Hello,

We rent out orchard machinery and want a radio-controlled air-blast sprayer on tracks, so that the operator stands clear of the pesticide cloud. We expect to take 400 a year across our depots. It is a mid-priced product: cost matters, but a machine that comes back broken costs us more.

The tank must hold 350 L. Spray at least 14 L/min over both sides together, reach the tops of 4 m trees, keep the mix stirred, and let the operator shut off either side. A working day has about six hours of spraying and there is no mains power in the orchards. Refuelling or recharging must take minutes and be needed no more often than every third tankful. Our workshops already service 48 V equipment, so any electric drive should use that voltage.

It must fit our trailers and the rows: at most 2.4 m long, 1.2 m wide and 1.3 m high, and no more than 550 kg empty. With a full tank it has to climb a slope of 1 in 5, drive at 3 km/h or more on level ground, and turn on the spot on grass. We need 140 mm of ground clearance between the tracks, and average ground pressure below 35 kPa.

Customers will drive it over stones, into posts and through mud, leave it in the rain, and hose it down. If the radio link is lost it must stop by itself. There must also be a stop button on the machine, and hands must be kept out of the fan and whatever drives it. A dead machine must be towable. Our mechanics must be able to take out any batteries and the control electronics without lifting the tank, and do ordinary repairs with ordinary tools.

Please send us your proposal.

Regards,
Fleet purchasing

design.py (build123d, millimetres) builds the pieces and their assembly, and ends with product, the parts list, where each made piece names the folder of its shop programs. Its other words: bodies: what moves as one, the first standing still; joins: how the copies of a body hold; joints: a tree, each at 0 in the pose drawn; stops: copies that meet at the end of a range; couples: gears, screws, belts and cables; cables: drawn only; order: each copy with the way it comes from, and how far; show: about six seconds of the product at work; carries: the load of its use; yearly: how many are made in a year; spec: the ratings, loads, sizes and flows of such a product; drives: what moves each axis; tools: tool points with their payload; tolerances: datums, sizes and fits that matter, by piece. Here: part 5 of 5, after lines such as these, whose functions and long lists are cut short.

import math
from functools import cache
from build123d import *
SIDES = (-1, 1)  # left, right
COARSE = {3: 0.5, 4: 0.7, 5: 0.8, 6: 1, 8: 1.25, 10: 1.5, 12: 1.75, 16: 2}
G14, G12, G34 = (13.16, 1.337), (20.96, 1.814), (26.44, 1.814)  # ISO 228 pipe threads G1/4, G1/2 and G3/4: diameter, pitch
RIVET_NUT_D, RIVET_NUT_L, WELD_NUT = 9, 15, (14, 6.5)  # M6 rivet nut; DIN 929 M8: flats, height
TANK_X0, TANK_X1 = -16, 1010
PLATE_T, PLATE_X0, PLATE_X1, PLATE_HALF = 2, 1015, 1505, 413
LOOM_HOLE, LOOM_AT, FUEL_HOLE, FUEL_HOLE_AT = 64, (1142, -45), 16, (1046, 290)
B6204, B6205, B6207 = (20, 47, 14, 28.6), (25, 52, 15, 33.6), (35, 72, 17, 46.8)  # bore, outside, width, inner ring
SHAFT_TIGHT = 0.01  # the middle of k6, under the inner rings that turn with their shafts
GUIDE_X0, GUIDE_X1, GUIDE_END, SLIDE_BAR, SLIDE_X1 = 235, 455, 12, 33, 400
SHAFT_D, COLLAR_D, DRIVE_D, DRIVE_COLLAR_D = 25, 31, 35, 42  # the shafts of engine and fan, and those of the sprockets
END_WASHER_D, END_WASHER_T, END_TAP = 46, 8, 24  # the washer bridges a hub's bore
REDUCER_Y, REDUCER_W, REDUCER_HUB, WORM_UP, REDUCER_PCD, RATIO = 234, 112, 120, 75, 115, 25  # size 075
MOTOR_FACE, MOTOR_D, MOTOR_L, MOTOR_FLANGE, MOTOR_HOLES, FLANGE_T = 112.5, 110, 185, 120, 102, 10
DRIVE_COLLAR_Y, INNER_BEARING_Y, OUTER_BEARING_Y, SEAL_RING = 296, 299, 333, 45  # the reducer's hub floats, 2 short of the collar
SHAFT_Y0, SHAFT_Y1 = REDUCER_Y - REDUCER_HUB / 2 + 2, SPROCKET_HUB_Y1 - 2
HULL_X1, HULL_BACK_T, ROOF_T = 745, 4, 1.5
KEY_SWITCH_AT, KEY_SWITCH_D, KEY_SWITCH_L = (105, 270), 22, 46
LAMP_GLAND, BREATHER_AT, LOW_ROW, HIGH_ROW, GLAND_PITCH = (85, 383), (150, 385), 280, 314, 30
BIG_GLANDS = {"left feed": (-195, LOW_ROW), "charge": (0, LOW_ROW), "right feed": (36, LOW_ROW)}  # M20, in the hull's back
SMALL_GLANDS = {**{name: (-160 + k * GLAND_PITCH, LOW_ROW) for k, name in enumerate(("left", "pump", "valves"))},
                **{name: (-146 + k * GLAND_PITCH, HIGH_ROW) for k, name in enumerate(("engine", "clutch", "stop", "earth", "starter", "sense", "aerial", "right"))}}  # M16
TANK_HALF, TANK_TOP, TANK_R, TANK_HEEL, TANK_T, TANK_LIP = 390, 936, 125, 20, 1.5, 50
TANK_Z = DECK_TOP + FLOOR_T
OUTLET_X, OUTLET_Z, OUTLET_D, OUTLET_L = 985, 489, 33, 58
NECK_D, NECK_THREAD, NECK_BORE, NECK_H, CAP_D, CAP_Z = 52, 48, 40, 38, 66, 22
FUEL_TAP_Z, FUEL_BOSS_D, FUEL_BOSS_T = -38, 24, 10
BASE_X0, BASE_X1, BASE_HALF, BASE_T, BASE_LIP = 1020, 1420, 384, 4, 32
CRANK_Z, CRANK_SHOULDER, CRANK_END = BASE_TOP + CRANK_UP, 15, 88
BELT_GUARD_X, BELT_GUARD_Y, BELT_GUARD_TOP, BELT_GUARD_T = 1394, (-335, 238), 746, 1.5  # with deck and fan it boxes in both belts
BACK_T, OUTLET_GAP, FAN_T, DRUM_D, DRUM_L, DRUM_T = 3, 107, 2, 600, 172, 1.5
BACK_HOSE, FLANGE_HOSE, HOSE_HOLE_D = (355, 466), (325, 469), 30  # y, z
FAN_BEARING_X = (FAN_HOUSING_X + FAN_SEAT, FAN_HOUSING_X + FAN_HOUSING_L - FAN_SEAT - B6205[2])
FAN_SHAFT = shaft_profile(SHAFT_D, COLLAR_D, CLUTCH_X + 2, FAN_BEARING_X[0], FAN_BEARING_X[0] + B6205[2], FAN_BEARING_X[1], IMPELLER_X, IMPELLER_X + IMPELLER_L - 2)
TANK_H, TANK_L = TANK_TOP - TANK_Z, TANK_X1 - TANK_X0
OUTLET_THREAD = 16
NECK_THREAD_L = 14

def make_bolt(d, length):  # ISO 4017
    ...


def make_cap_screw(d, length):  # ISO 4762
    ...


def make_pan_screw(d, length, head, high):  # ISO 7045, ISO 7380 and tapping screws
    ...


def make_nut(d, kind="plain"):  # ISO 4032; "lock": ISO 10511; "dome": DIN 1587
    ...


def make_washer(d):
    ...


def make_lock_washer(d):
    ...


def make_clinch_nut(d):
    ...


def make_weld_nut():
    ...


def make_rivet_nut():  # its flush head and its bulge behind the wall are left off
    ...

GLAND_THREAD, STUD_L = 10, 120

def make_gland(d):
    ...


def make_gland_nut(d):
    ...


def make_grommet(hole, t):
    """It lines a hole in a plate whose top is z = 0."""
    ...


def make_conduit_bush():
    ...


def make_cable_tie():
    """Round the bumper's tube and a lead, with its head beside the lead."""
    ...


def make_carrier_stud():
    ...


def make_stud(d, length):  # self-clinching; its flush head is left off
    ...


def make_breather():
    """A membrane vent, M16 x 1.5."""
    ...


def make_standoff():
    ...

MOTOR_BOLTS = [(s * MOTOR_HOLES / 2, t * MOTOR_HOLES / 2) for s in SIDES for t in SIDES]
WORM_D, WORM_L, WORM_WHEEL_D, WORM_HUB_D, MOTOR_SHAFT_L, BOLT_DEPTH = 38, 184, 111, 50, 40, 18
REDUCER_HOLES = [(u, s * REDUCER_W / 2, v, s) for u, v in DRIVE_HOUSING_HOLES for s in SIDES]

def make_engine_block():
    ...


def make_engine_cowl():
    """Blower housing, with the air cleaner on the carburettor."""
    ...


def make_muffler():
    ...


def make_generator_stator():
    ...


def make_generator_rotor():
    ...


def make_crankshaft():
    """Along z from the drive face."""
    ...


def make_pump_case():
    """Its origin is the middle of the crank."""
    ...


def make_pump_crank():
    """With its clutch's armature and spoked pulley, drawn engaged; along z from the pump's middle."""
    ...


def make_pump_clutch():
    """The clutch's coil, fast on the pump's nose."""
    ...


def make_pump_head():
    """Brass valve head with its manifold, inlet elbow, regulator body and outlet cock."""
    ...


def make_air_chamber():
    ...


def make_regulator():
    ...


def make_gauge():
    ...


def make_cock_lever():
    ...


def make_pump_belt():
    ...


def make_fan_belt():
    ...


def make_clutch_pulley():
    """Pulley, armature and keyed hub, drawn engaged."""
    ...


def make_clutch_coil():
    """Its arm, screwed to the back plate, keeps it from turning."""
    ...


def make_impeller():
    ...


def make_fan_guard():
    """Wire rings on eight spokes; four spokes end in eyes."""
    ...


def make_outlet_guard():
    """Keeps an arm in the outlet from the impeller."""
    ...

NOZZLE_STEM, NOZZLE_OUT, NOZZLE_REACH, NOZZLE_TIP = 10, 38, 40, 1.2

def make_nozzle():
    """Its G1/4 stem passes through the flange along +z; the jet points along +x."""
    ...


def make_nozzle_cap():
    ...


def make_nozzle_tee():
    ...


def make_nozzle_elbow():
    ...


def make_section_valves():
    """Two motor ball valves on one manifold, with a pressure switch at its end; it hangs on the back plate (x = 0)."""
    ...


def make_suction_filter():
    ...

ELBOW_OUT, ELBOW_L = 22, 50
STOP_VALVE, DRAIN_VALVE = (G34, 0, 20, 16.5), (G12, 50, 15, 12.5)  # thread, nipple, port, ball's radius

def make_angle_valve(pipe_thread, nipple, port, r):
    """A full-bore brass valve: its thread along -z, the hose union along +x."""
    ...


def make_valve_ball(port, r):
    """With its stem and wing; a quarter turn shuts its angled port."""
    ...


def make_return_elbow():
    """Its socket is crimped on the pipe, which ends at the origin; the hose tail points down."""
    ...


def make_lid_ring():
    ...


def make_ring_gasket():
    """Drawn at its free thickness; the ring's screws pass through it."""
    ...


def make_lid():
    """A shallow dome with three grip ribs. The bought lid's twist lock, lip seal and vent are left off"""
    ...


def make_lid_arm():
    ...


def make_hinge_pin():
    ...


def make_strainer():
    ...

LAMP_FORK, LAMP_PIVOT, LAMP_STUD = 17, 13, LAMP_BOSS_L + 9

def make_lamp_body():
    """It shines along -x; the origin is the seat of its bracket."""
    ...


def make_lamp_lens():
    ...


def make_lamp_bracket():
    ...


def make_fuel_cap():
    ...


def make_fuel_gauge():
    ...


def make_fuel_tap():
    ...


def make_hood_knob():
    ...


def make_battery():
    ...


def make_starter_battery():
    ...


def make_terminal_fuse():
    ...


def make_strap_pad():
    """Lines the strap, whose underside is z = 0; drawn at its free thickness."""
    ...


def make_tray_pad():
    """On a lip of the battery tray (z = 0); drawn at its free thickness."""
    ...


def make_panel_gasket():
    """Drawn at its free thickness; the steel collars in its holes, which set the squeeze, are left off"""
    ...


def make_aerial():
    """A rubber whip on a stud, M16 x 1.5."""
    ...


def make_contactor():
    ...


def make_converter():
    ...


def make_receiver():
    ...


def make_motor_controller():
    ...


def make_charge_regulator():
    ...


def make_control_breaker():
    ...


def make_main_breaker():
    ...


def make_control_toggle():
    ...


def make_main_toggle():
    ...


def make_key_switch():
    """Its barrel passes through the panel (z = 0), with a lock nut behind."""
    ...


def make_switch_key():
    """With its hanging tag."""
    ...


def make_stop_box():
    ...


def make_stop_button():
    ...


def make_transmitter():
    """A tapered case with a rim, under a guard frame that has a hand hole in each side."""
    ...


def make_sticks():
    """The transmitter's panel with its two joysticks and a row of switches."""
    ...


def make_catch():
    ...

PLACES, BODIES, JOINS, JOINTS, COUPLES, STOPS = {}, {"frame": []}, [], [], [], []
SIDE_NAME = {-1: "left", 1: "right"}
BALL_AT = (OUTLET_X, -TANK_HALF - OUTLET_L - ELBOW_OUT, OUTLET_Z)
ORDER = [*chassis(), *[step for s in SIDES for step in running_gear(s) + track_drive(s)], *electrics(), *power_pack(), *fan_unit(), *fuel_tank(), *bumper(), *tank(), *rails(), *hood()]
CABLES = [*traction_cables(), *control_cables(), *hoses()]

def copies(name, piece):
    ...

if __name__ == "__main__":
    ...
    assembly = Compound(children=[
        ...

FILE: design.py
        *copies("Engine block", make_engine_block()),  # Engine block
        *copies("Engine cowl", make_engine_cowl()),  # Engine cowl
        *copies("Muffler", make_muffler()),  # Muffler
        *copies("Crankshaft", make_crankshaft()),  # Crankshaft
        *copies("Generator stator", make_generator_stator()),  # Generator stator
        *copies("Generator rotor", make_generator_rotor()),  # Generator rotor
        *copies("Pump case", make_pump_case()),  # Pump case
        *copies("Pump crank", make_pump_crank()),  # Pump crank
        *copies("Pump clutch", make_pump_clutch()),  # Pump clutch
        *copies("Pump head", make_pump_head()),  # Pump head
        *copies("Air chamber", make_air_chamber()),  # Air chamber
        *copies("Regulator", make_regulator()),  # Regulator
        *copies("Gauge", make_gauge()),  # Gauge
        *copies("Cock lever", make_cock_lever()),  # Cock lever
        *copies("Pump belt", make_pump_belt()),  # Pump belt
        *copies("Fan belt", make_fan_belt()),  # Fan belt
        *copies("Clutch pulley", make_clutch_pulley()),  # Clutch pulley
        *copies("Clutch coil", make_clutch_coil()),  # Clutch coil
        *copies("Impeller", make_impeller()),  # Impeller
        *copies("Fan guard", make_fan_guard()),  # Fan guard
        *copies("Outlet guard", make_outlet_guard()),  # Outlet guard
        *copies("Nozzle", make_nozzle()),  # Nozzle
        *copies("Nozzle cap", make_nozzle_cap()),  # Nozzle cap
        *copies("Nozzle tee", make_nozzle_tee()),  # Nozzle tee
        *copies("Nozzle elbow", make_nozzle_elbow()),  # Nozzle elbow
        *copies("Section valves", make_section_valves()),  # Section valves
        *copies("Suction filter", make_suction_filter()),  # Suction filter
        *copies("Valve ball", make_valve_ball(*STOP_VALVE[2:])),  # Valve ball
        *copies("Return elbow", make_return_elbow()),  # Return elbow
        *copies("Ring gasket", make_ring_gasket()),  # Ring gasket
        *copies("Deck grommet", make_grommet(LOOM_HOLE, PLATE_T)),  # Deck grommet
        *copies("Base grommet", make_grommet(LOOM_HOLE, BASE_T)),  # Base grommet
        *copies("Back grommet", make_grommet(HOSE_HOLE_D, BACK_T)),  # Back grommet
        *copies("Flange grommet", make_grommet(HOSE_HOLE_D, FAN_T)),  # Flange grommet
        *copies("Fuel grommet", make_grommet(FUEL_HOLE, PLATE_T)),  # Fuel grommet
        *copies("Hose grommet", make_grommet(FUEL_HOLE, BASE_T)),  # Hose grommet
        *copies("Guard grommet", make_grommet(FUEL_HOLE, BELT_GUARD_T)),  # Guard grommet
        *copies("Conduit bush", make_conduit_bush()),  # Conduit bush
        *copies("Stop valve", make_angle_valve(*STOP_VALVE)),  # Stop valve
        *copies("Drain valve", make_angle_valve(*DRAIN_VALVE)),  # Drain valve
        *copies("Drain ball", make_valve_ball(*DRAIN_VALVE[2:])),  # Drain ball
        *copies("Lid ring", make_lid_ring()),  # Lid ring
        *copies("Lid", make_lid()),  # Lid
        *copies("Lid arm", make_lid_arm()),  # Lid arm
        *copies("Hinge pin", make_hinge_pin()),  # Hinge pin
        *copies("Strainer", make_strainer()),  # Strainer
        *copies("Lamp body", make_lamp_body()),  # Lamp body
        *copies("Lamp lens", make_lamp_lens()),  # Lamp lens
        *copies("Lamp bracket", make_lamp_bracket()),  # Lamp bracket
        *copies("Cable tie", make_cable_tie()),  # Cable tie
        *copies("Fuel cap", make_fuel_cap()),  # Fuel cap
        *copies("Fuel gauge", make_fuel_gauge()),  # Fuel gauge
        *copies("Fuel tap", make_fuel_tap()),  # Fuel tap
        *copies("Hood knob", make_hood_knob()),  # Hood knob
        *copies("Battery", make_battery()),  # Battery
        *copies("Starter battery", make_starter_battery()),  # Starter battery
        *copies("Contactor", make_contactor()),  # Contactor
        *copies("Converter", make_converter()),  # Converter
        *copies("Receiver", make_receiver()),  # Receiver
        *copies("Motor controller", make_motor_controller()),  # Motor controller
        *copies("Charge regulator", make_charge_regulator()),  # Charge regulator
        *copies("Control breaker", make_control_breaker()),  # Control breaker
        *copies("Control toggle", make_control_toggle()),  # Control toggle
        *copies("Main breaker", make_main_breaker()),  # Main breaker
        *copies("Main toggle", make_main_toggle()),  # Main toggle
        *copies("Key switch", make_key_switch()),  # Key switch
        *copies("Switch key", make_switch_key()),  # Switch key
        *copies("Switch nut", make_gland_nut(KEY_SWITCH_D)),  # Switch nut
        *copies("Stop box", make_stop_box()),  # Stop box
        *copies("Stop button", make_stop_button()),  # Stop button
        *copies("Transmitter", make_transmitter()),  # Transmitter
        *copies("Sticks", make_sticks()),  # Sticks
        *copies("Transmitter stop", make_stop_button()),  # Transmitter stop
        *copies("Catch", make_catch()),  # Catch
        *copies("Gland M20", make_gland(20)),  # Gland M20
        *copies("Gland M16", make_gland(16)),  # Gland M16
        *copies("Breather", make_breather()),  # Breather
        *copies("Gland nut M16", make_gland_nut(16)),  # Gland nut M16
        *copies("Aerial", make_aerial()),  # Aerial
        *copies("Terminal fuse", make_terminal_fuse()),  # Terminal fuse
        *copies("Starter fuse", make_terminal_fuse()),  # Starter fuse
        *copies("Strap pad", make_strap_pad()),  # Strap pad
        *copies("Tray pad", make_tray_pad()),  # Tray pad
        *copies("Panel gasket", make_panel_gasket()),  # Panel gasket
        *copies("Standoff", make_standoff()),  # Standoff
        *copies("Stud M4", make_stud(4, 12)),  # Stud M4
        *copies("Stud M6", make_stud(6, 12)),  # Stud M6
        *copies("Clinch nut M4", make_clinch_nut(4)),  # Clinch nut M4
        *copies("Clinch nut M6", make_clinch_nut(6)),  # Clinch nut M6
        *copies("Weld nut", make_weld_nut()),  # Weld nut
        *copies("Rivet nut", make_rivet_nut()),  # Rivet nut
        *copies("End axle", make_bolt(12, 160)),  # End axle
        *copies("Bogie axle", make_bolt(12, 180)),  # Bogie axle
        *copies("Idler axle", make_bolt(12, 100)),  # Idler axle
        *copies("Carrier stud", make_carrier_stud()),  # Carrier stud
        *copies("Axle washer", make_washer(12)),  # Axle washer
        *copies("Axle nut", make_nut(12)),  # Axle nut
        *copies("Stud nut", make_nut(12, "lock")),  # Stud nut
        *copies("Dome nut", make_nut(12, "dome")),  # Dome nut
        *copies("Pivot bolt", make_bolt(16, 180)),  # Pivot bolt
        *copies("Pivot nut", make_nut(16, "lock")),  # Pivot nut
        *copies("Adjuster screw", make_bolt(12, 140)),  # Adjuster screw
        *copies("Adjuster nut", make_nut(12)),  # Adjuster nut
        *copies("Lock washer M8", make_lock_washer(8)),  # Lock washer M8
        *copies("Lock washer M10", make_lock_washer(10)),  # Lock washer M10
        *copies("End bolt", make_bolt(10, 25)),  # End bolt
        *copies("Reducer bolt", make_bolt(8, 35)),  # Reducer bolt
        *copies("Motor screw", make_cap_screw(8, 25)),  # Motor screw
        *copies("Sprocket screw", make_cap_screw(8, 30)),  # Sprocket screw
        *copies("Engine bolt", make_bolt(10, 35)),  # Engine bolt
        *copies("Pump bolt", make_bolt(8, 30)),  # Pump bolt
        *copies("Deck bolt", make_bolt(8, 55)),  # Deck bolt
        *copies("Long bolt", make_bolt(8, 60)),  # Long bolt
        *copies("Panel bolt", make_bolt(8, 16)),  # Panel bolt
        *copies("Tab bolt", make_bolt(8, 20)),  # Tab bolt
        *copies("Bolt M8x20", make_bolt(8, 20)),  # Bolt M8x20
        *copies("Short bolt", make_bolt(8, 16)),  # Short bolt
        *copies("Nut M4", make_nut(4, "lock")),  # Nut M4
        *copies("Nut M6", make_nut(6, "lock")),  # Nut M6
        *copies("Nut M8", make_nut(8, "lock")),  # Nut M8
        *copies("Screw M6x12", make_cap_screw(6, 12)),  # Screw M6x12
        *copies("Screw M6x16", make_cap_screw(6, 16)),  # Screw M6x16
        *copies("Screw M6x20", make_cap_screw(6, 20)),  # Screw M6x20
        *copies("Unit screw", make_cap_screw(4, 10)),  # Unit screw
        *copies("Board screw", make_cap_screw(3, 6)),  # Board screw
        *copies("Hood screw", make_pan_screw(6, 16, 10.5, 3.3)),  # Hood screw
        *copies("Ring screw", make_pan_screw(4.2, 13, 8, 3.1)),  # Ring screw
    ])

S235, DC01, C45, STAINLESS, IRON = "mild steel S235", "steel DC01", "steel C45", "stainless steel 304", "cast iron"
FREE_CUTTING, BEARING_STEEL = "free-cutting steel 11SMnPb30", "bearing steel 100Cr6"
GREY, BLUE, WHITE, BLACK, ZINC = "#444c56 paint", "#0aa2dc paint", "#f1f2f5 paint", "#1d1e21 paint", "zinc steel"
REDUCER = "worm reducer size 075, 25:1, hollow shaft 35, 150 N m at 3000 r/min, 200 N m at 1500"
MOTOR = "brushless motor 48 V 1800 W 3000 r/min with Hall sensors and spring-applied brake with hand release"
WHEEL_BEARING, FAN_BEARING, DRIVE_BEARING = [f"sealed ball bearing {size}, greased for life" for size in ("6204-2RS", "6205-2RS C3", "6207-2RS C3")]
ENGINE = "single-cylinder petrol engine 420 cc 8.1 kW 3600 r/min with magneto, electric start, automatic choke, fuel pump and flywheel generator 48 V 5 kW"
PUMP = "three-plunger pump 40 L/min at 1000 r/min, 4 MPa, with electromagnetic clutch pulley 12 V 45 W, air chamber, regulator and gauge"
CLUTCH = "electromagnetic clutch pulley SPA 160, 12 V 45 W, 40 N m"
NOZZLE, LID = "swivel nozzle G1/4 with ceramic tip 1.2, 1.3 L/min at 2 MPa", "tank lid 16 inch with twist lock, seal, vent and hinge arm"
LAMP, CAP = "LED work lamp 12 V 18 W", "vented fuel cap M48 x 2 with gauge"
SMALL_BREAKER, MAIN_BREAKER = [f"DC circuit breaker with panel lugs and shrouded rear terminals, 2 poles, {amps} A" for amps in (20, 125)]
SWITCH, VALVE, DRAIN = "key switch 22 mm, 12 V 20 A", "full-bore angle ball valve G3/4 with hose union", "angle ball valve G1/2 with 50 mm nipple and hose union"
STOP, SENDER = "emergency stop button in a box, normally closed, 6 A", "radio transmitter 433 MHz with two joysticks and stop button"
# Engine, 8.1 kW: the fan takes 2.8 at 2025 r/min, the pump 1.6 at 2 MPa and 3.2 at 4, the generator 1.55 on the level, the belts 0.25; on climbs the pack helps.
# Spray: twelve tips pass 16 L/min at 2 MPa and 22 at 4 MPa, so that 18 L/min or more of the pump's flow stirs the tank.
# Screws with neither lock nut nor lock washer have a thread-locking patch, which is not drawn
MOTOR_TORQUE, MOTOR_AMPS, PEAK_AMPS, REDUCER_YIELD, MOTOR_RPM, ENGINE_RPM, LITRES = 5.73, 43, 73, 0.82, 3000, 3600, 350


def made(folder, material, finish, **more):
    return {"folder": folder, "material": material, "finish": finish, **more}


def unit(name, finish, material, grams, **more):
    return {"bought": name, "finish": finish, "material": material, "grams": grams, **more}


def thread(d, pitch, start, end, male=False):
    return {"male": male, "d": d, "pitch": pitch, "from": start, "to": end}


product = {
    "name": "Radio-controlled tracked air-blast sprayer, 350 L",
    "yearly": 400,
    "pieces": {
        "Left tube": made("left_tube", S235, GREY),
        "Right tube": made("right_tube", S235, GREY),
        "Front tube": made("front_tube", S235, GREY),
        "Rear tube": made("rear_tube", S235, GREY),
        "Cross tube": made("cross_tube", S235, GREY),
        "Bearer tube": made("bearer_tube", S235, GREY),
        "Axle tube": made("axle_tube", S235, GREY),
        "Post": made("post", S235, GREY),
        "Crush sleeve": made("crush_sleeve", S235, GREY),
        "Tapped sleeve": made("tapped_sleeve", S235, GREY),
        "Drain sleeve": made("drain_sleeve", S235, GREY),
        "Fuel conduit": made("fuel_conduit", S235, GREY),
        "Hose eye": made("hose_eye", S235, GREY),
        "Deck plate": made("deck_plate", S235, GREY),
        "Hull pan": made("hull_pan", S235, GREY),
        "Hull roof": made("hull_roof", DC01, GREY),
        "Hull back": made("hull_back", S235, GREY, threads=[thread(d, 1.5, (*p, 0), (*p, HULL_BACK_T))
                                                            for d, places in ((20, BIG_GLANDS.values()), (16, [*SMALL_GLANDS.values(), BREATHER_AT])) for p in places]),
        "Hull frame": made("hull_frame", S235, GREY),
        "Tow lug": made("tow_lug", S235, GREY),
        "Front tray": made("front_tray", S235, ZINC),
        "Rear tray": made("rear_tray", S235, GREY),
        "Battery tray": made("battery_tray", S235, GREY),
        "Tray runner": made("tray_runner", S235, GREY),
        "Battery strap": made("battery_strap", S235, ZINC),
        "Front panel": made("front_panel", S235, GREY),
        "Drive plate": made("drive_plate", S235, GREY),
        "Track beam": made("track_beam", S235, GREY),
        "Beam rib": made("beam_rib", S235, GREY),
        "Pivot boss": made("pivot_boss", S235, GREY),
        "Guide tube": made("guide_tube", S235, GREY),
        "Guide end": made("guide_end", S235, GREY, threads=[thread(12, COARSE[12], (0, 0, 0), (0, 0, GUIDE_END))]),
        "Guide saddle": made("guide_saddle", S235, GREY),
        "Carrier post": made("carrier_post", S235, GREY),
        "Road hub": made("wheel_hub", S235, BLUE),
        "Road disc": made("wheel_disc", DC01, BLUE),
        "End hub": made("wheel_hub", S235, BLACK),
        "End disc": made("wheel_disc", DC01, BLACK),
        "Idler": made("idler", IRON, BLACK),
        "End bush": made("end_bush", FREE_CUTTING, ZINC),
        "Bogie bush": made("bogie_bush", FREE_CUTTING, ZINC),
        "Wheel spacer": made("wheel_spacer", S235, ZINC),
        "Idler spacer": made("idler_spacer", S235, ZINC),
        "Pivot sleeve": made("pivot_sleeve", C45, "blackened steel"),
        "Rocker": made("rocker", S235, GREY),
        "Fork back": made("fork_back", S235, GREY),
        "Fork cheek": made("fork_cheek", S235, GREY),
        "Slide bar": made("slide_bar", S235, GREY),
        "Drive housing": made("drive_housing", IRON, BLACK),
        "Drive shaft": made("drive_shaft", C45, "blackened steel"),
        "Seal sleeve": made("seal_sleeve", STAINLESS, "stainless steel"),
        "Drive spacer": made("drive_spacer", S235, ZINC),
        "Sprocket hub": made("sprocket_hub", C45, BLACK),
        "Sprocket": made("sprocket", C45, BLACK),
        "End washer": made("end_washer", S235, ZINC),
        "Engine base": made("engine_base", S235, BLUE),
        "Base channel": made("base_channel", S235, BLUE),
        "Guard plate": made("guard_plate", DC01, BLUE),
        "Belt guard": made("belt_guard", DC01, BLACK),
        "Pump cover": made("pump_cover", DC01, BLACK),
        "Engine nut bar": made("engine_nut_bar", S235, ZINC),
        "Pump nut bar": made("pump_nut_bar", S235, ZINC),
        "Engine pulley": made("engine_pulley", C45, "blackened steel"),
        "Fan back": made("fan_back", S235, BLUE),
        "Fan cone": made("fan_cone", DC01, BLUE),
        "Fan sleeve": made("fan_sleeve", S235, BLUE),
        "Fan floor": made("fan_floor", S235, BLUE),
        "Fan rod": made("fan_rod", S235, BLUE),
        "Fan flange": made("fan_flange", S235, BLUE),
        "Fan drum": made("fan_drum", DC01, BLUE),
        "Inlet ring": made("inlet_ring", S235, BLUE),
        "Fan housing": made("fan_housing", IRON, BLUE),
        "Fan shaft": made("fan_shaft", C45, "blackened steel"),
        "Tank shell": made("tank_shell", STAINLESS, BLUE),
        "Tank nose": made("tank_nose", STAINLESS, BLUE),
        "Nose face": made("nose_face", STAINLESS, BLUE),
        "Tank floor": made("tank_floor", STAINLESS, BLUE),
        "Sump": made("sump", STAINLESS, BLUE),
        "Sump end": made("sump_end", STAINLESS, BLUE),
        "Sump outlet": made("sump_outlet", STAINLESS, BLUE),
        "Drain socket": made("drain_socket", STAINLESS, BLUE),
        "Tank back": made("tank_back", STAINLESS, BLUE),
        "Baffle": made("baffle", STAINLESS, "stainless steel"),
        "Outlet pipe": made("outlet_pipe", STAINLESS, BLUE),
        "Return pipe": made("return_pipe", STAINLESS, "stainless steel"),
        "Pipe cap": made("pipe_cap", STAINLESS, "stainless steel"),
        "Dip tube": made("dip_tube", STAINLESS, "stainless steel"),
        "Handle keeper": made("handle_keeper", STAINLESS, BLUE),
        "Handle": made("handle", STAINLESS, BLUE),
        "Fuel tube": made("fuel_tube", S235, GREY),
        "Fuel front": made("fuel_front", S235, GREY),
        "Fuel back": made("fuel_back", S235, GREY),
        "Fuel boss": made("fuel_boss", S235, GREY, threads=[thread(10, 1, (0, 0, 0), (0, 0, FUEL_BOSS_T))]),
        "Fuel lug": made("fuel_lug", S235, GREY),
        "Fuel neck": made("fuel_neck", S235, GREY, threads=[thread(NECK_THREAD, 2, (0, 0, NECK_H), (0, 0, NECK_H - NECK_THREAD_L), True)]),
        "Fuel bar": made("fuel_bar", S235, WHITE),
        "Bar foot": made("bar_foot", S235, WHITE),
        "Rail": made("rail", S235, WHITE),
        "Rail bar": made("rail_bar", S235, WHITE),
        "Rail foot": made("rail_foot", S235, WHITE),
        "Stop plate": made("stop_plate", S235, WHITE),
        "Bumper": made("bumper", S235, WHITE),
        "Lamp boss": made("lamp_boss", S235, WHITE),
        "Left bracket": made("left_bracket", S235, WHITE),
        "Right bracket": made("right_bracket", S235, WHITE),
        "Hood spine": made("hood_spine", S235, BLACK),
        "Hood post": made("hood_post", S235, BLACK),
        "Hood arm": made("hood_arm", S235, BLACK),
        "Post foot": made("post_foot", S235, BLACK),
        "Spine tab": made("spine_tab", S235, BLACK),
        "Hood": made("hood", DC01, WHITE),
        "Hood cheek": made("hood_cheek", DC01, WHITE),
        "Relay board": made("relay_board", "FR4", "green"),
        "Wheel bearing inner": unit(WHEEL_BEARING, "steel", BEARING_STEEL, 36),
        "Wheel bearing outer": unit(WHEEL_BEARING, "steel", BEARING_STEEL, 70),
        "Shaft bearing inner": unit(FAN_BEARING, "steel", BEARING_STEEL, 44),
        "Shaft bearing outer": unit(FAN_BEARING, "steel", BEARING_STEEL, 84),
        "Drive bearing inner": unit(DRIVE_BEARING, "steel", BEARING_STEEL, 100),
        "Drive bearing outer": unit(DRIVE_BEARING, "steel", BEARING_STEEL, 190),
        "Pivot bush": unit("flanged bronze bush 22 x 25 x 20, graphite plugged", "bronze", "phosphor bronze", 26),
        "Shaft seal": unit("double-lip shaft seal 45 x 72 x 7 NBR", "black rubber", "rubber NBR", 30),
        "Wheel seal": unit("double-lip shaft seal 26 x 47 x 7 NBR, packed with grease", "black rubber", "rubber NBR", 15),
        "Key": unit("parallel key DIN 6885 A 8 x 7 x 36", "steel", "steel C45", 15),
        "Drive key": unit("parallel key DIN 6885 A 10 x 8 x 50", "steel", "steel C45", 30),
        "Track": unit("steel-cored rubber track 150 x 72 x 44", "#2a2a2b rubber", "rubber NR", 17000),

        "Reducer case": unit(REDUCER, "#6f7d8c paint", "aluminium A380", 5000, threads=[*[thread(8, 1.25, (x, y, z), (x, y - s * BOLT_DEPTH, z)) for x, y, z, s in REDUCER_HOLES],
                             *[thread(8, 1.25, (-MOTOR_FACE, y, WORM_UP + z), (14 - MOTOR_FACE, y, WORM_UP + z)) for y, z in MOTOR_BOLTS]]),
        "Worm": unit(REDUCER, "steel", "case-hardening steel 16MnCr5", 1400),
        "Worm wheel": unit(REDUCER, "bronze", "phosphor bronze", 2600),
        "Motor stator": unit(MOTOR, "black paint", "aluminium A380", 5000),
        "Motor rotor": unit(MOTOR, "steel", "steel C45", 2900),
        "Motor brake": unit(MOTOR, "zinc steel", "mild steel S235", 1300),
        "Engine block": unit(ENGINE, "aluminium", "aluminium A380", 17500),
        "Engine cowl": unit(ENGINE, "black paint", "steel DC01", 3500),
        "Muffler": unit(ENGINE, "black paint", "steel DC01", 3000),
        "Crankshaft": unit(ENGINE, "steel", "steel C45", 6000, threads=[thread(10, 1.5, (0, 0, CRANK_END), (0, 0, CRANK_END - END_TAP))]),
        "Generator stator": unit(ENGINE, "aluminium", "aluminium A380", 7000),
        "Generator rotor": unit(ENGINE, "steel", "mild steel S235", 5000),
        "Pump case": unit(PUMP, "#1b2f2b paint", "cast iron", 4800),
        "Pump crank": unit(PUMP, "black paint", "cast iron", 3700),
        "Pump clutch": unit(PUMP, "black paint", "copper", 800),
        "Pump head": unit(PUMP, "brass", "brass CW617N", 3000),
        "Air chamber": unit(PUMP, "stainless steel", "stainless steel 304", 450),
        "Regulator": unit(PUMP, "chrome", "brass CW617N", 250),
        "Gauge": unit(PUMP, "chrome", "stainless steel 304", 90),
        "Cock lever": unit(PUMP, "red plastic", "PA6", 10),
        "Pump belt": unit("V-belt XPZ 1230", "black rubber", "rubber CR", 85),
        "Fan belt": unit("V-belt XPA 732", "black rubber", "rubber CR", 85),
        "Clutch pulley": unit(CLUTCH, "zinc steel", "mild steel S235", 2600),
        "Clutch coil": unit(CLUTCH, "black paint", "copper", 800),
        "Impeller": unit("axial impeller 592, 9 blades on an aluminium hub, bore 25, 3000 r/min", "black plastic", "PA6-GF30", 3600),
        "Fan guard": unit("wire fan guard 600, 10 mm gaps", "zinc steel", "mild steel S235", 1750),
        "Outlet guard": unit("wire fan guard 600 with open centre, 8 mm gaps, bare for welding", "#0aa2dc paint", "mild steel S235", 1800),
        "Nozzle": unit(NOZZLE, "brass", "brass CW617N", 140, threads=[thread(*G14, (0, 0, 0), (0, 0, NOZZLE_STEM), True)]),
        "Nozzle cap": unit(NOZZLE, "chrome", "brass CW617N", 25),
        "Nozzle tee": unit("hose tee G1/4, 4 MPa", "brass", "brass CW617N", 75, threads=[thread(*G14, (0, 0, 0), (0, 0, 11))]),
        "Nozzle elbow": unit("hose elbow G1/4, 4 MPa", "brass", "brass CW617N", 60, threads=[thread(*G14, (0, 0, 0), (0, 0, 11))]),
        "Section valves": unit("two-section motor ball valve 12 V 1 A, 4 MPa, normally closed, with pressure switch 0.3 MPa", "black plastic", "PA6-GF30", 1400),
        "Suction filter": unit("suction filter 25 mm, 50 mesh, with foot", "black plastic", "PP", 550),
        "Valve ball": unit(VALVE, "brass", "brass CW617N", 70),
        "Return elbow": unit("press-fit elbow 20 mm with hose tail", "brass", "brass CW617N", 160),
        "Ring gasket": unit("gasket of closed-cell foam for a 16 inch filler ring, 3 mm", "black foam", "EPDM foam", 10),
        "Deck grommet": unit("grommet for a 64 mm hole in 2 mm sheet", "black rubber", "rubber NBR", 8),
        "Base grommet": unit("grommet for a 64 mm hole in 4 mm plate", "black rubber", "rubber NBR", 10),
        "Back grommet": unit("grommet for a 30 mm hole in 3 mm plate", "black rubber", "rubber NBR", 4),
        "Flange grommet": unit("grommet for a 30 mm hole in 2 mm sheet", "black rubber", "rubber NBR", 4),
        "Fuel grommet": unit("grommet for a 16 mm hole in 2 mm sheet", "black rubber", "rubber NBR", 2),
        "Hose grommet": unit("grommet for a 16 mm hole in 4 mm plate", "black rubber", "rubber NBR", 2),
        "Guard grommet": unit("grommet for a 16 mm hole in 1.5 mm sheet", "black rubber", "rubber NBR", 2),
        "Conduit bush": unit("push-in bush for tube 16 x 1.5", "black rubber", "rubber NBR", 1),
        "Stop valve": unit(VALVE, "brass", "brass CW617N", 270, threads=[thread(*G34, (0, 0, 0), (0, 0, 2 - OUTLET_THREAD), True)]),
        "Drain valve": unit(DRAIN, "brass", "brass CW617N", 240, threads=[thread(*G12, (0, 0, 0), (0, 0, 2 - OUTLET_THREAD), True)]),
        "Drain ball": unit(DRAIN, "brass", "brass CW617N", 35),
        "Lid ring": unit("filler ring 16 inch with hinge lug", "#24262b plastic", "PP", 700),
        "Lid": unit(LID, "#2b2e35 plastic", "PP", 1000),
        "Lid arm": unit(LID, "#e2383c plastic", "PP", 250),
        "Hinge pin": unit("centre-grooved pin ISO 8742 8 x 90", "stainless steel", "stainless steel 304", 35),
        "Strainer": unit("basket strainer 360 x 205, 18 mesh", "white plastic", "PP", 450),
        "Lamp body": unit(LAMP, "black paint", "aluminium A380", 260),
        "Lamp lens": unit(LAMP, "#c9c6c0 plastic", "PC", 25),
        "Lamp bracket": unit(LAMP, "stainless steel", "stainless steel 304", 30, threads=[thread(6, 1, (0, 0, 0), (0, 0, -LAMP_STUD), True)]),
        "Cable tie": unit("cable tie 4.8 x 160", "white plastic", "PA6", 1),
        "Fuel cap": unit(CAP, "black plastic", "PA6", 70, threads=[thread(NECK_THREAD, 2, (0, 0, 0), (0, 0, NECK_H - CAP_Z))]),
        "Fuel gauge": unit(CAP, "#a9c4c0 plastic", "PA6", 10),
        "Fuel tap": unit("fuel tap M10 x 1 with screen", "zinc steel", "zinc", 40, threads=[thread(10, 1, (0, 0, 0), (0, 0, -8), True)]),
        "Hood knob": unit("flat wing knob M6 x 16", "black plastic", "PA6", 14, threads=[thread(6, 1, (0, 0, 0), (0, 0, -16), True)]),
        "Battery": unit("LiFePO4 pack 51.2 V 30 Ah, 90 A, 150 A for 30 s, with BMS protection, thermistors and charge-control socket", "#2d5a3c plastic", "ABS", 12500),
        "Starter battery": unit("sealed AGM starter battery 12 V 11 Ah 230 A, 150 x 87 x 110", "black plastic", "ABS", 3900),
        "Contactor": unit("DC contactor 48 V 200 A with stud block, three 80 A fuses and one of 10 A, coil 12 V 0.6 A", "#d8d8d0 plastic", "PBT-GF30 V0", 750),
        "Converter": unit("DC converter 48 V to 13.8 V 20 A, sealed", "aluminium", "aluminium A380", 320),
        "Receiver": unit("radio receiver 433 MHz 5 V, serial output, fail-safe", "#303030 plastic", "ABS", 90),
        "Motor controller": unit("brushless motor controller 48 V 45 A, 75 A peak, with brake output, finned, IP67", "aluminium", "aluminium 6063-T6", 1400),
        "Charge regulator": unit("three-phase rectifier and LiFePO4 charge regulator 57 V 60 A, limited by the BMS and by engine speed, finned, IP67", "aluminium", "aluminium 6063-T6", 2000),
        "Control breaker": unit(SMALL_BREAKER, "white plastic", "PA6 V0", 220),
        "Control toggle": unit(SMALL_BREAKER, "#1565c8 plastic", "PA6 V0", 5),
        "Main breaker": unit(MAIN_BREAKER, "white plastic", "PA6 V0", 340),
        "Main toggle": unit(MAIN_BREAKER, "#1565c8 plastic", "PA6 V0", 8),
        "Key switch": unit(SWITCH, "chrome", "zinc", 90, threads=[thread(KEY_SWITCH_D, 1, (0, 0, 0), (0, 0, -KEY_SWITCH_L), True)]),
        "Switch key": unit(SWITCH, "nickel", "brass C260", 15),
        "Switch nut": unit("panel nut M22 x 1", "nickel", "brass C360", 6, threads=[thread(KEY_SWITCH_D, 1, (0, 0, 0), (0, 0, 5))]),
        "Stop box": unit(STOP, "yellow plastic", "PC", 130),
        "Stop button": unit(STOP, "red plastic", "PC", 25),
        "Transmitter": unit(SENDER, "#0a72d6 plastic", "PA6-GF30", 950),
        "Sticks": unit(SENDER, "black plastic", "PA6", 150),
        "Transmitter stop": unit(SENDER, "red plastic", "PC", 25),
        "Catch": unit(SENDER, "black plastic", "PA6", 3),
        "Gland M20": unit("cable gland M20 x 1.5", "black plastic", "PA6", 12, threads=[thread(20, 1.5, (0, 0, 0), (0, 0, -GLAND_THREAD), True)]),
        "Gland M16": unit("cable gland M16 x 1.5", "black plastic", "PA6", 8, threads=[thread(16, 1.5, (0, 0, 0), (0, 0, -GLAND_THREAD), True)]),
        "Breather": unit("membrane vent M16 x 1.5, IP67", "black plastic", "PA6", 4, threads=[thread(16, 1.5, (0, 0, 0), (0, 0, -GLAND_THREAD), True)]),
        "Gland nut M16": unit("gland lock nut M16 x 1.5", "black plastic", "PA6", 1, threads=[thread(16, 1.5, (0, 0, 0), (0, 0, 5))]),
        "Aerial": unit("whip aerial 433 MHz on a stud M16 x 1.5, with coaxial lead", "black rubber", "rubber EPDM", 45, threads=[thread(16, 1.5, (0, 0, 0), (0, 0, -GLAND_THREAD), True)]),
        "Terminal fuse": unit("battery terminal clamp with fuse 150 A, 58 V", "red plastic", "PA6 V0", 45),
        "Starter fuse": unit("battery terminal clamp with fuses 125 A and 25 A, 32 V", "red plastic", "PA6 V0", 45),
        "Strap pad": unit("self-adhesive foam strip 40 x 6 x 635", "black foam", "EPDM foam", 20),
        "Tray pad": unit("self-adhesive foam strip 40 x 6 x 515", "black foam", "EPDM foam", 16),
        "Panel gasket": unit("die-cut self-adhesive gasket of closed-cell foam, 3 mm", "black foam", "EPDM foam", 10),
        "Standoff": {"bought": "STANDOFF M3x12"},
        "Stud M4": {"bought": "STUD M4x12"},
        "Stud M6": {"bought": "STUD M6x12"},
        "Clinch nut M4": {"bought": "CLINCH M4"},
        "Clinch nut M6": {"bought": "CLINCH M6"},
        "Weld nut": unit("hexagon weld nut DIN 929 M8", "steel", "mild steel S235", 5, threads=[thread(8, 1.25, (0, 0, 0), (0, 0, WELD_NUT[1]))]),
        "Rivet nut": unit("flush rivet nut M6", "zinc steel", "mild steel S235", 4, threads=[thread(6, 1, (0, 0, -6), (0, 0, -RIVET_NUT_L))]),
        "End axle": {"bought": "ISO4017 M12x160"},
        "Bogie axle": {"bought": "ISO4017 M12x180"},
        "Idler axle": {"bought": "ISO4017 M12x100"},
        "Carrier stud": {"bought": "ROD M12x120"},
        "Axle washer": {"bought": "ISO7089 M12"},
        "Axle nut": {"bought": "ISO4032 M12"},
        "Stud nut": {"bought": "ISO7040 M12"},
        "Dome nut": {"bought": "DIN1587 M12"},
        "Pivot bolt": {"bought": "ISO4017 M16x180"},
        "Pivot nut": {"bought": "ISO7040 M16"},
        "Adjuster screw": {"bought": "ISO4017 M12x140"},
        "Adjuster nut": {"bought": "ISO4032 M12"},
        "Lock washer M8": unit("wedge lock washer pair DIN 25201 M8", "zinc steel", "steel C45", 1.5),
        "Lock washer M10": unit("wedge lock washer pair DIN 25201 M10", "zinc steel", "steel C45", 2),
        "End bolt": {"bought": "ISO4017 M10x25"},
        "Reducer bolt": {"bought": "ISO4017 M8x35", "finish": "blackened steel"},
        "Motor screw": {"bought": "ISO4762 M8x25"},
        "Sprocket screw": {"bought": "ISO4762 M8x30", "finish": "blackened steel"},
        "Engine bolt": {"bought": "ISO4017 M10x35"},
        "Pump bolt": {"bought": "ISO4017 M8x30"},
        "Deck bolt": {"bought": "ISO4017 M8x55"},
        "Long bolt": {"bought": "ISO4017 M8x60"},
        "Panel bolt": {"bought": "ISO4017 M8x16"},
        "Tab bolt": {"bought": "ISO4017 M8x20"},
        "Bolt M8x20": {"bought": "ISO4017 M8x20"},
        "Short bolt": {"bought": "ISO4017 M8x16"},
        "Nut M4": {"bought": "ISO10511 M4"},
        "Nut M6": {"bought": "ISO7040 M6"},
        "Nut M8": {"bought": "ISO7040 M8"},
        "Screw M6x12": {"bought": "ISO4762 M6x12"},
        "Screw M6x16": {"bought": "ISO4762 M6x16"},
        "Screw M6x20": {"bought": "ISO4762 M6x20"},
        "Unit screw": {"bought": "ISO4762 M4x10"},
        "Board screw": {"bought": "ISO4762 M3x6"},
        "Hood screw": {"bought": "ISO7380 M6x16"},
        "Ring screw": {"bought": "TAPPING 4.2x13"},
    },
    "bodies": BODIES,
    "joins": JOINS,
    "joints": JOINTS,
    "couples": COUPLES,
    "stops": STOPS,
    "tolerances": {  # k6 bearing seats, about their middle size
        "Drive shaft": {"features": [{"at": (0, (DRIVE_D + SHAFT_TIGHT) / 2, OUTER_BEARING_Y + B6207[2] / 2 - SHAFT_Y0), "size": "js6"}]},
        "Fan shaft": {"features": [{"at": (0, (SHAFT_D + SHAFT_TIGHT) / 2, x + B6205[2] / 2 - FAN_SHAFT[0][1]), "size": "js6"} for x in FAN_BEARING_X]},
    },
    "drives": [
        *[{"joint": f"{SIDE_NAME[s]} sprocket", "by": [f"Motor stator-{k}", f"Motor rotor-{k}"], "rated": round(MOTOR_TORQUE * RATIO * REDUCER_YIELD),
           "peak": round(PEAK_AMPS / MOTOR_AMPS * MOTOR_TORQUE * RATIO * REDUCER_YIELD), "speed": 6 * MOTOR_RPM / RATIO, "brake": True} for k, s in enumerate(SIDES, 1)],
        {"joint": "crank", "by": ["Engine block-1", "Crankshaft-1"], "rated": 21.5, "peak": 26, "speed": 6 * ENGINE_RPM},
    ],
    "tools": [{"on": "Tank floor-1", "at": (TANK_X0 + TANK_L / 2, 0, TANK_Z + TANK_H / 2), "payload_kg": LITRES}],
    "carries": [{"on": ["Tank floor-1"], "newtons": round(9.81 * LITRES)}],
    "cables": CABLES,
    "order": ORDER,
    "show": [
        {"move": {"lid": 110}, "seconds": 0.8}, {"move": {"lid": 0}, "seconds": 0.7},
        {"light": True, "move": {"crank": 720}, "seconds": 0.7},
        {"move": {"crank": 3600, "left sprocket": 720, "right sprocket": 720}, "seconds": 2.5, "steady": True},
        {"move": {"crank": 5040, "left sprocket": 1080, "right sprocket": 360}, "seconds": 1.3, "steady": True}],
    "spec": {
        "grams": 456000,
        "size": [2110, 1095, 1140],
        "volts": 48,
        "flows": [{"of": "water", "bar": 0.05, "in": (OUTLET_X, -TANK_HALF - 5, OUTLET_Z), "out": (OUTLET_X + ELBOW_L - 3, *BALL_AT[1:]),
                   "open": {"stop valve": 0}, "shut": {"stop valve": 90}, "bore": 18}],
    },
}
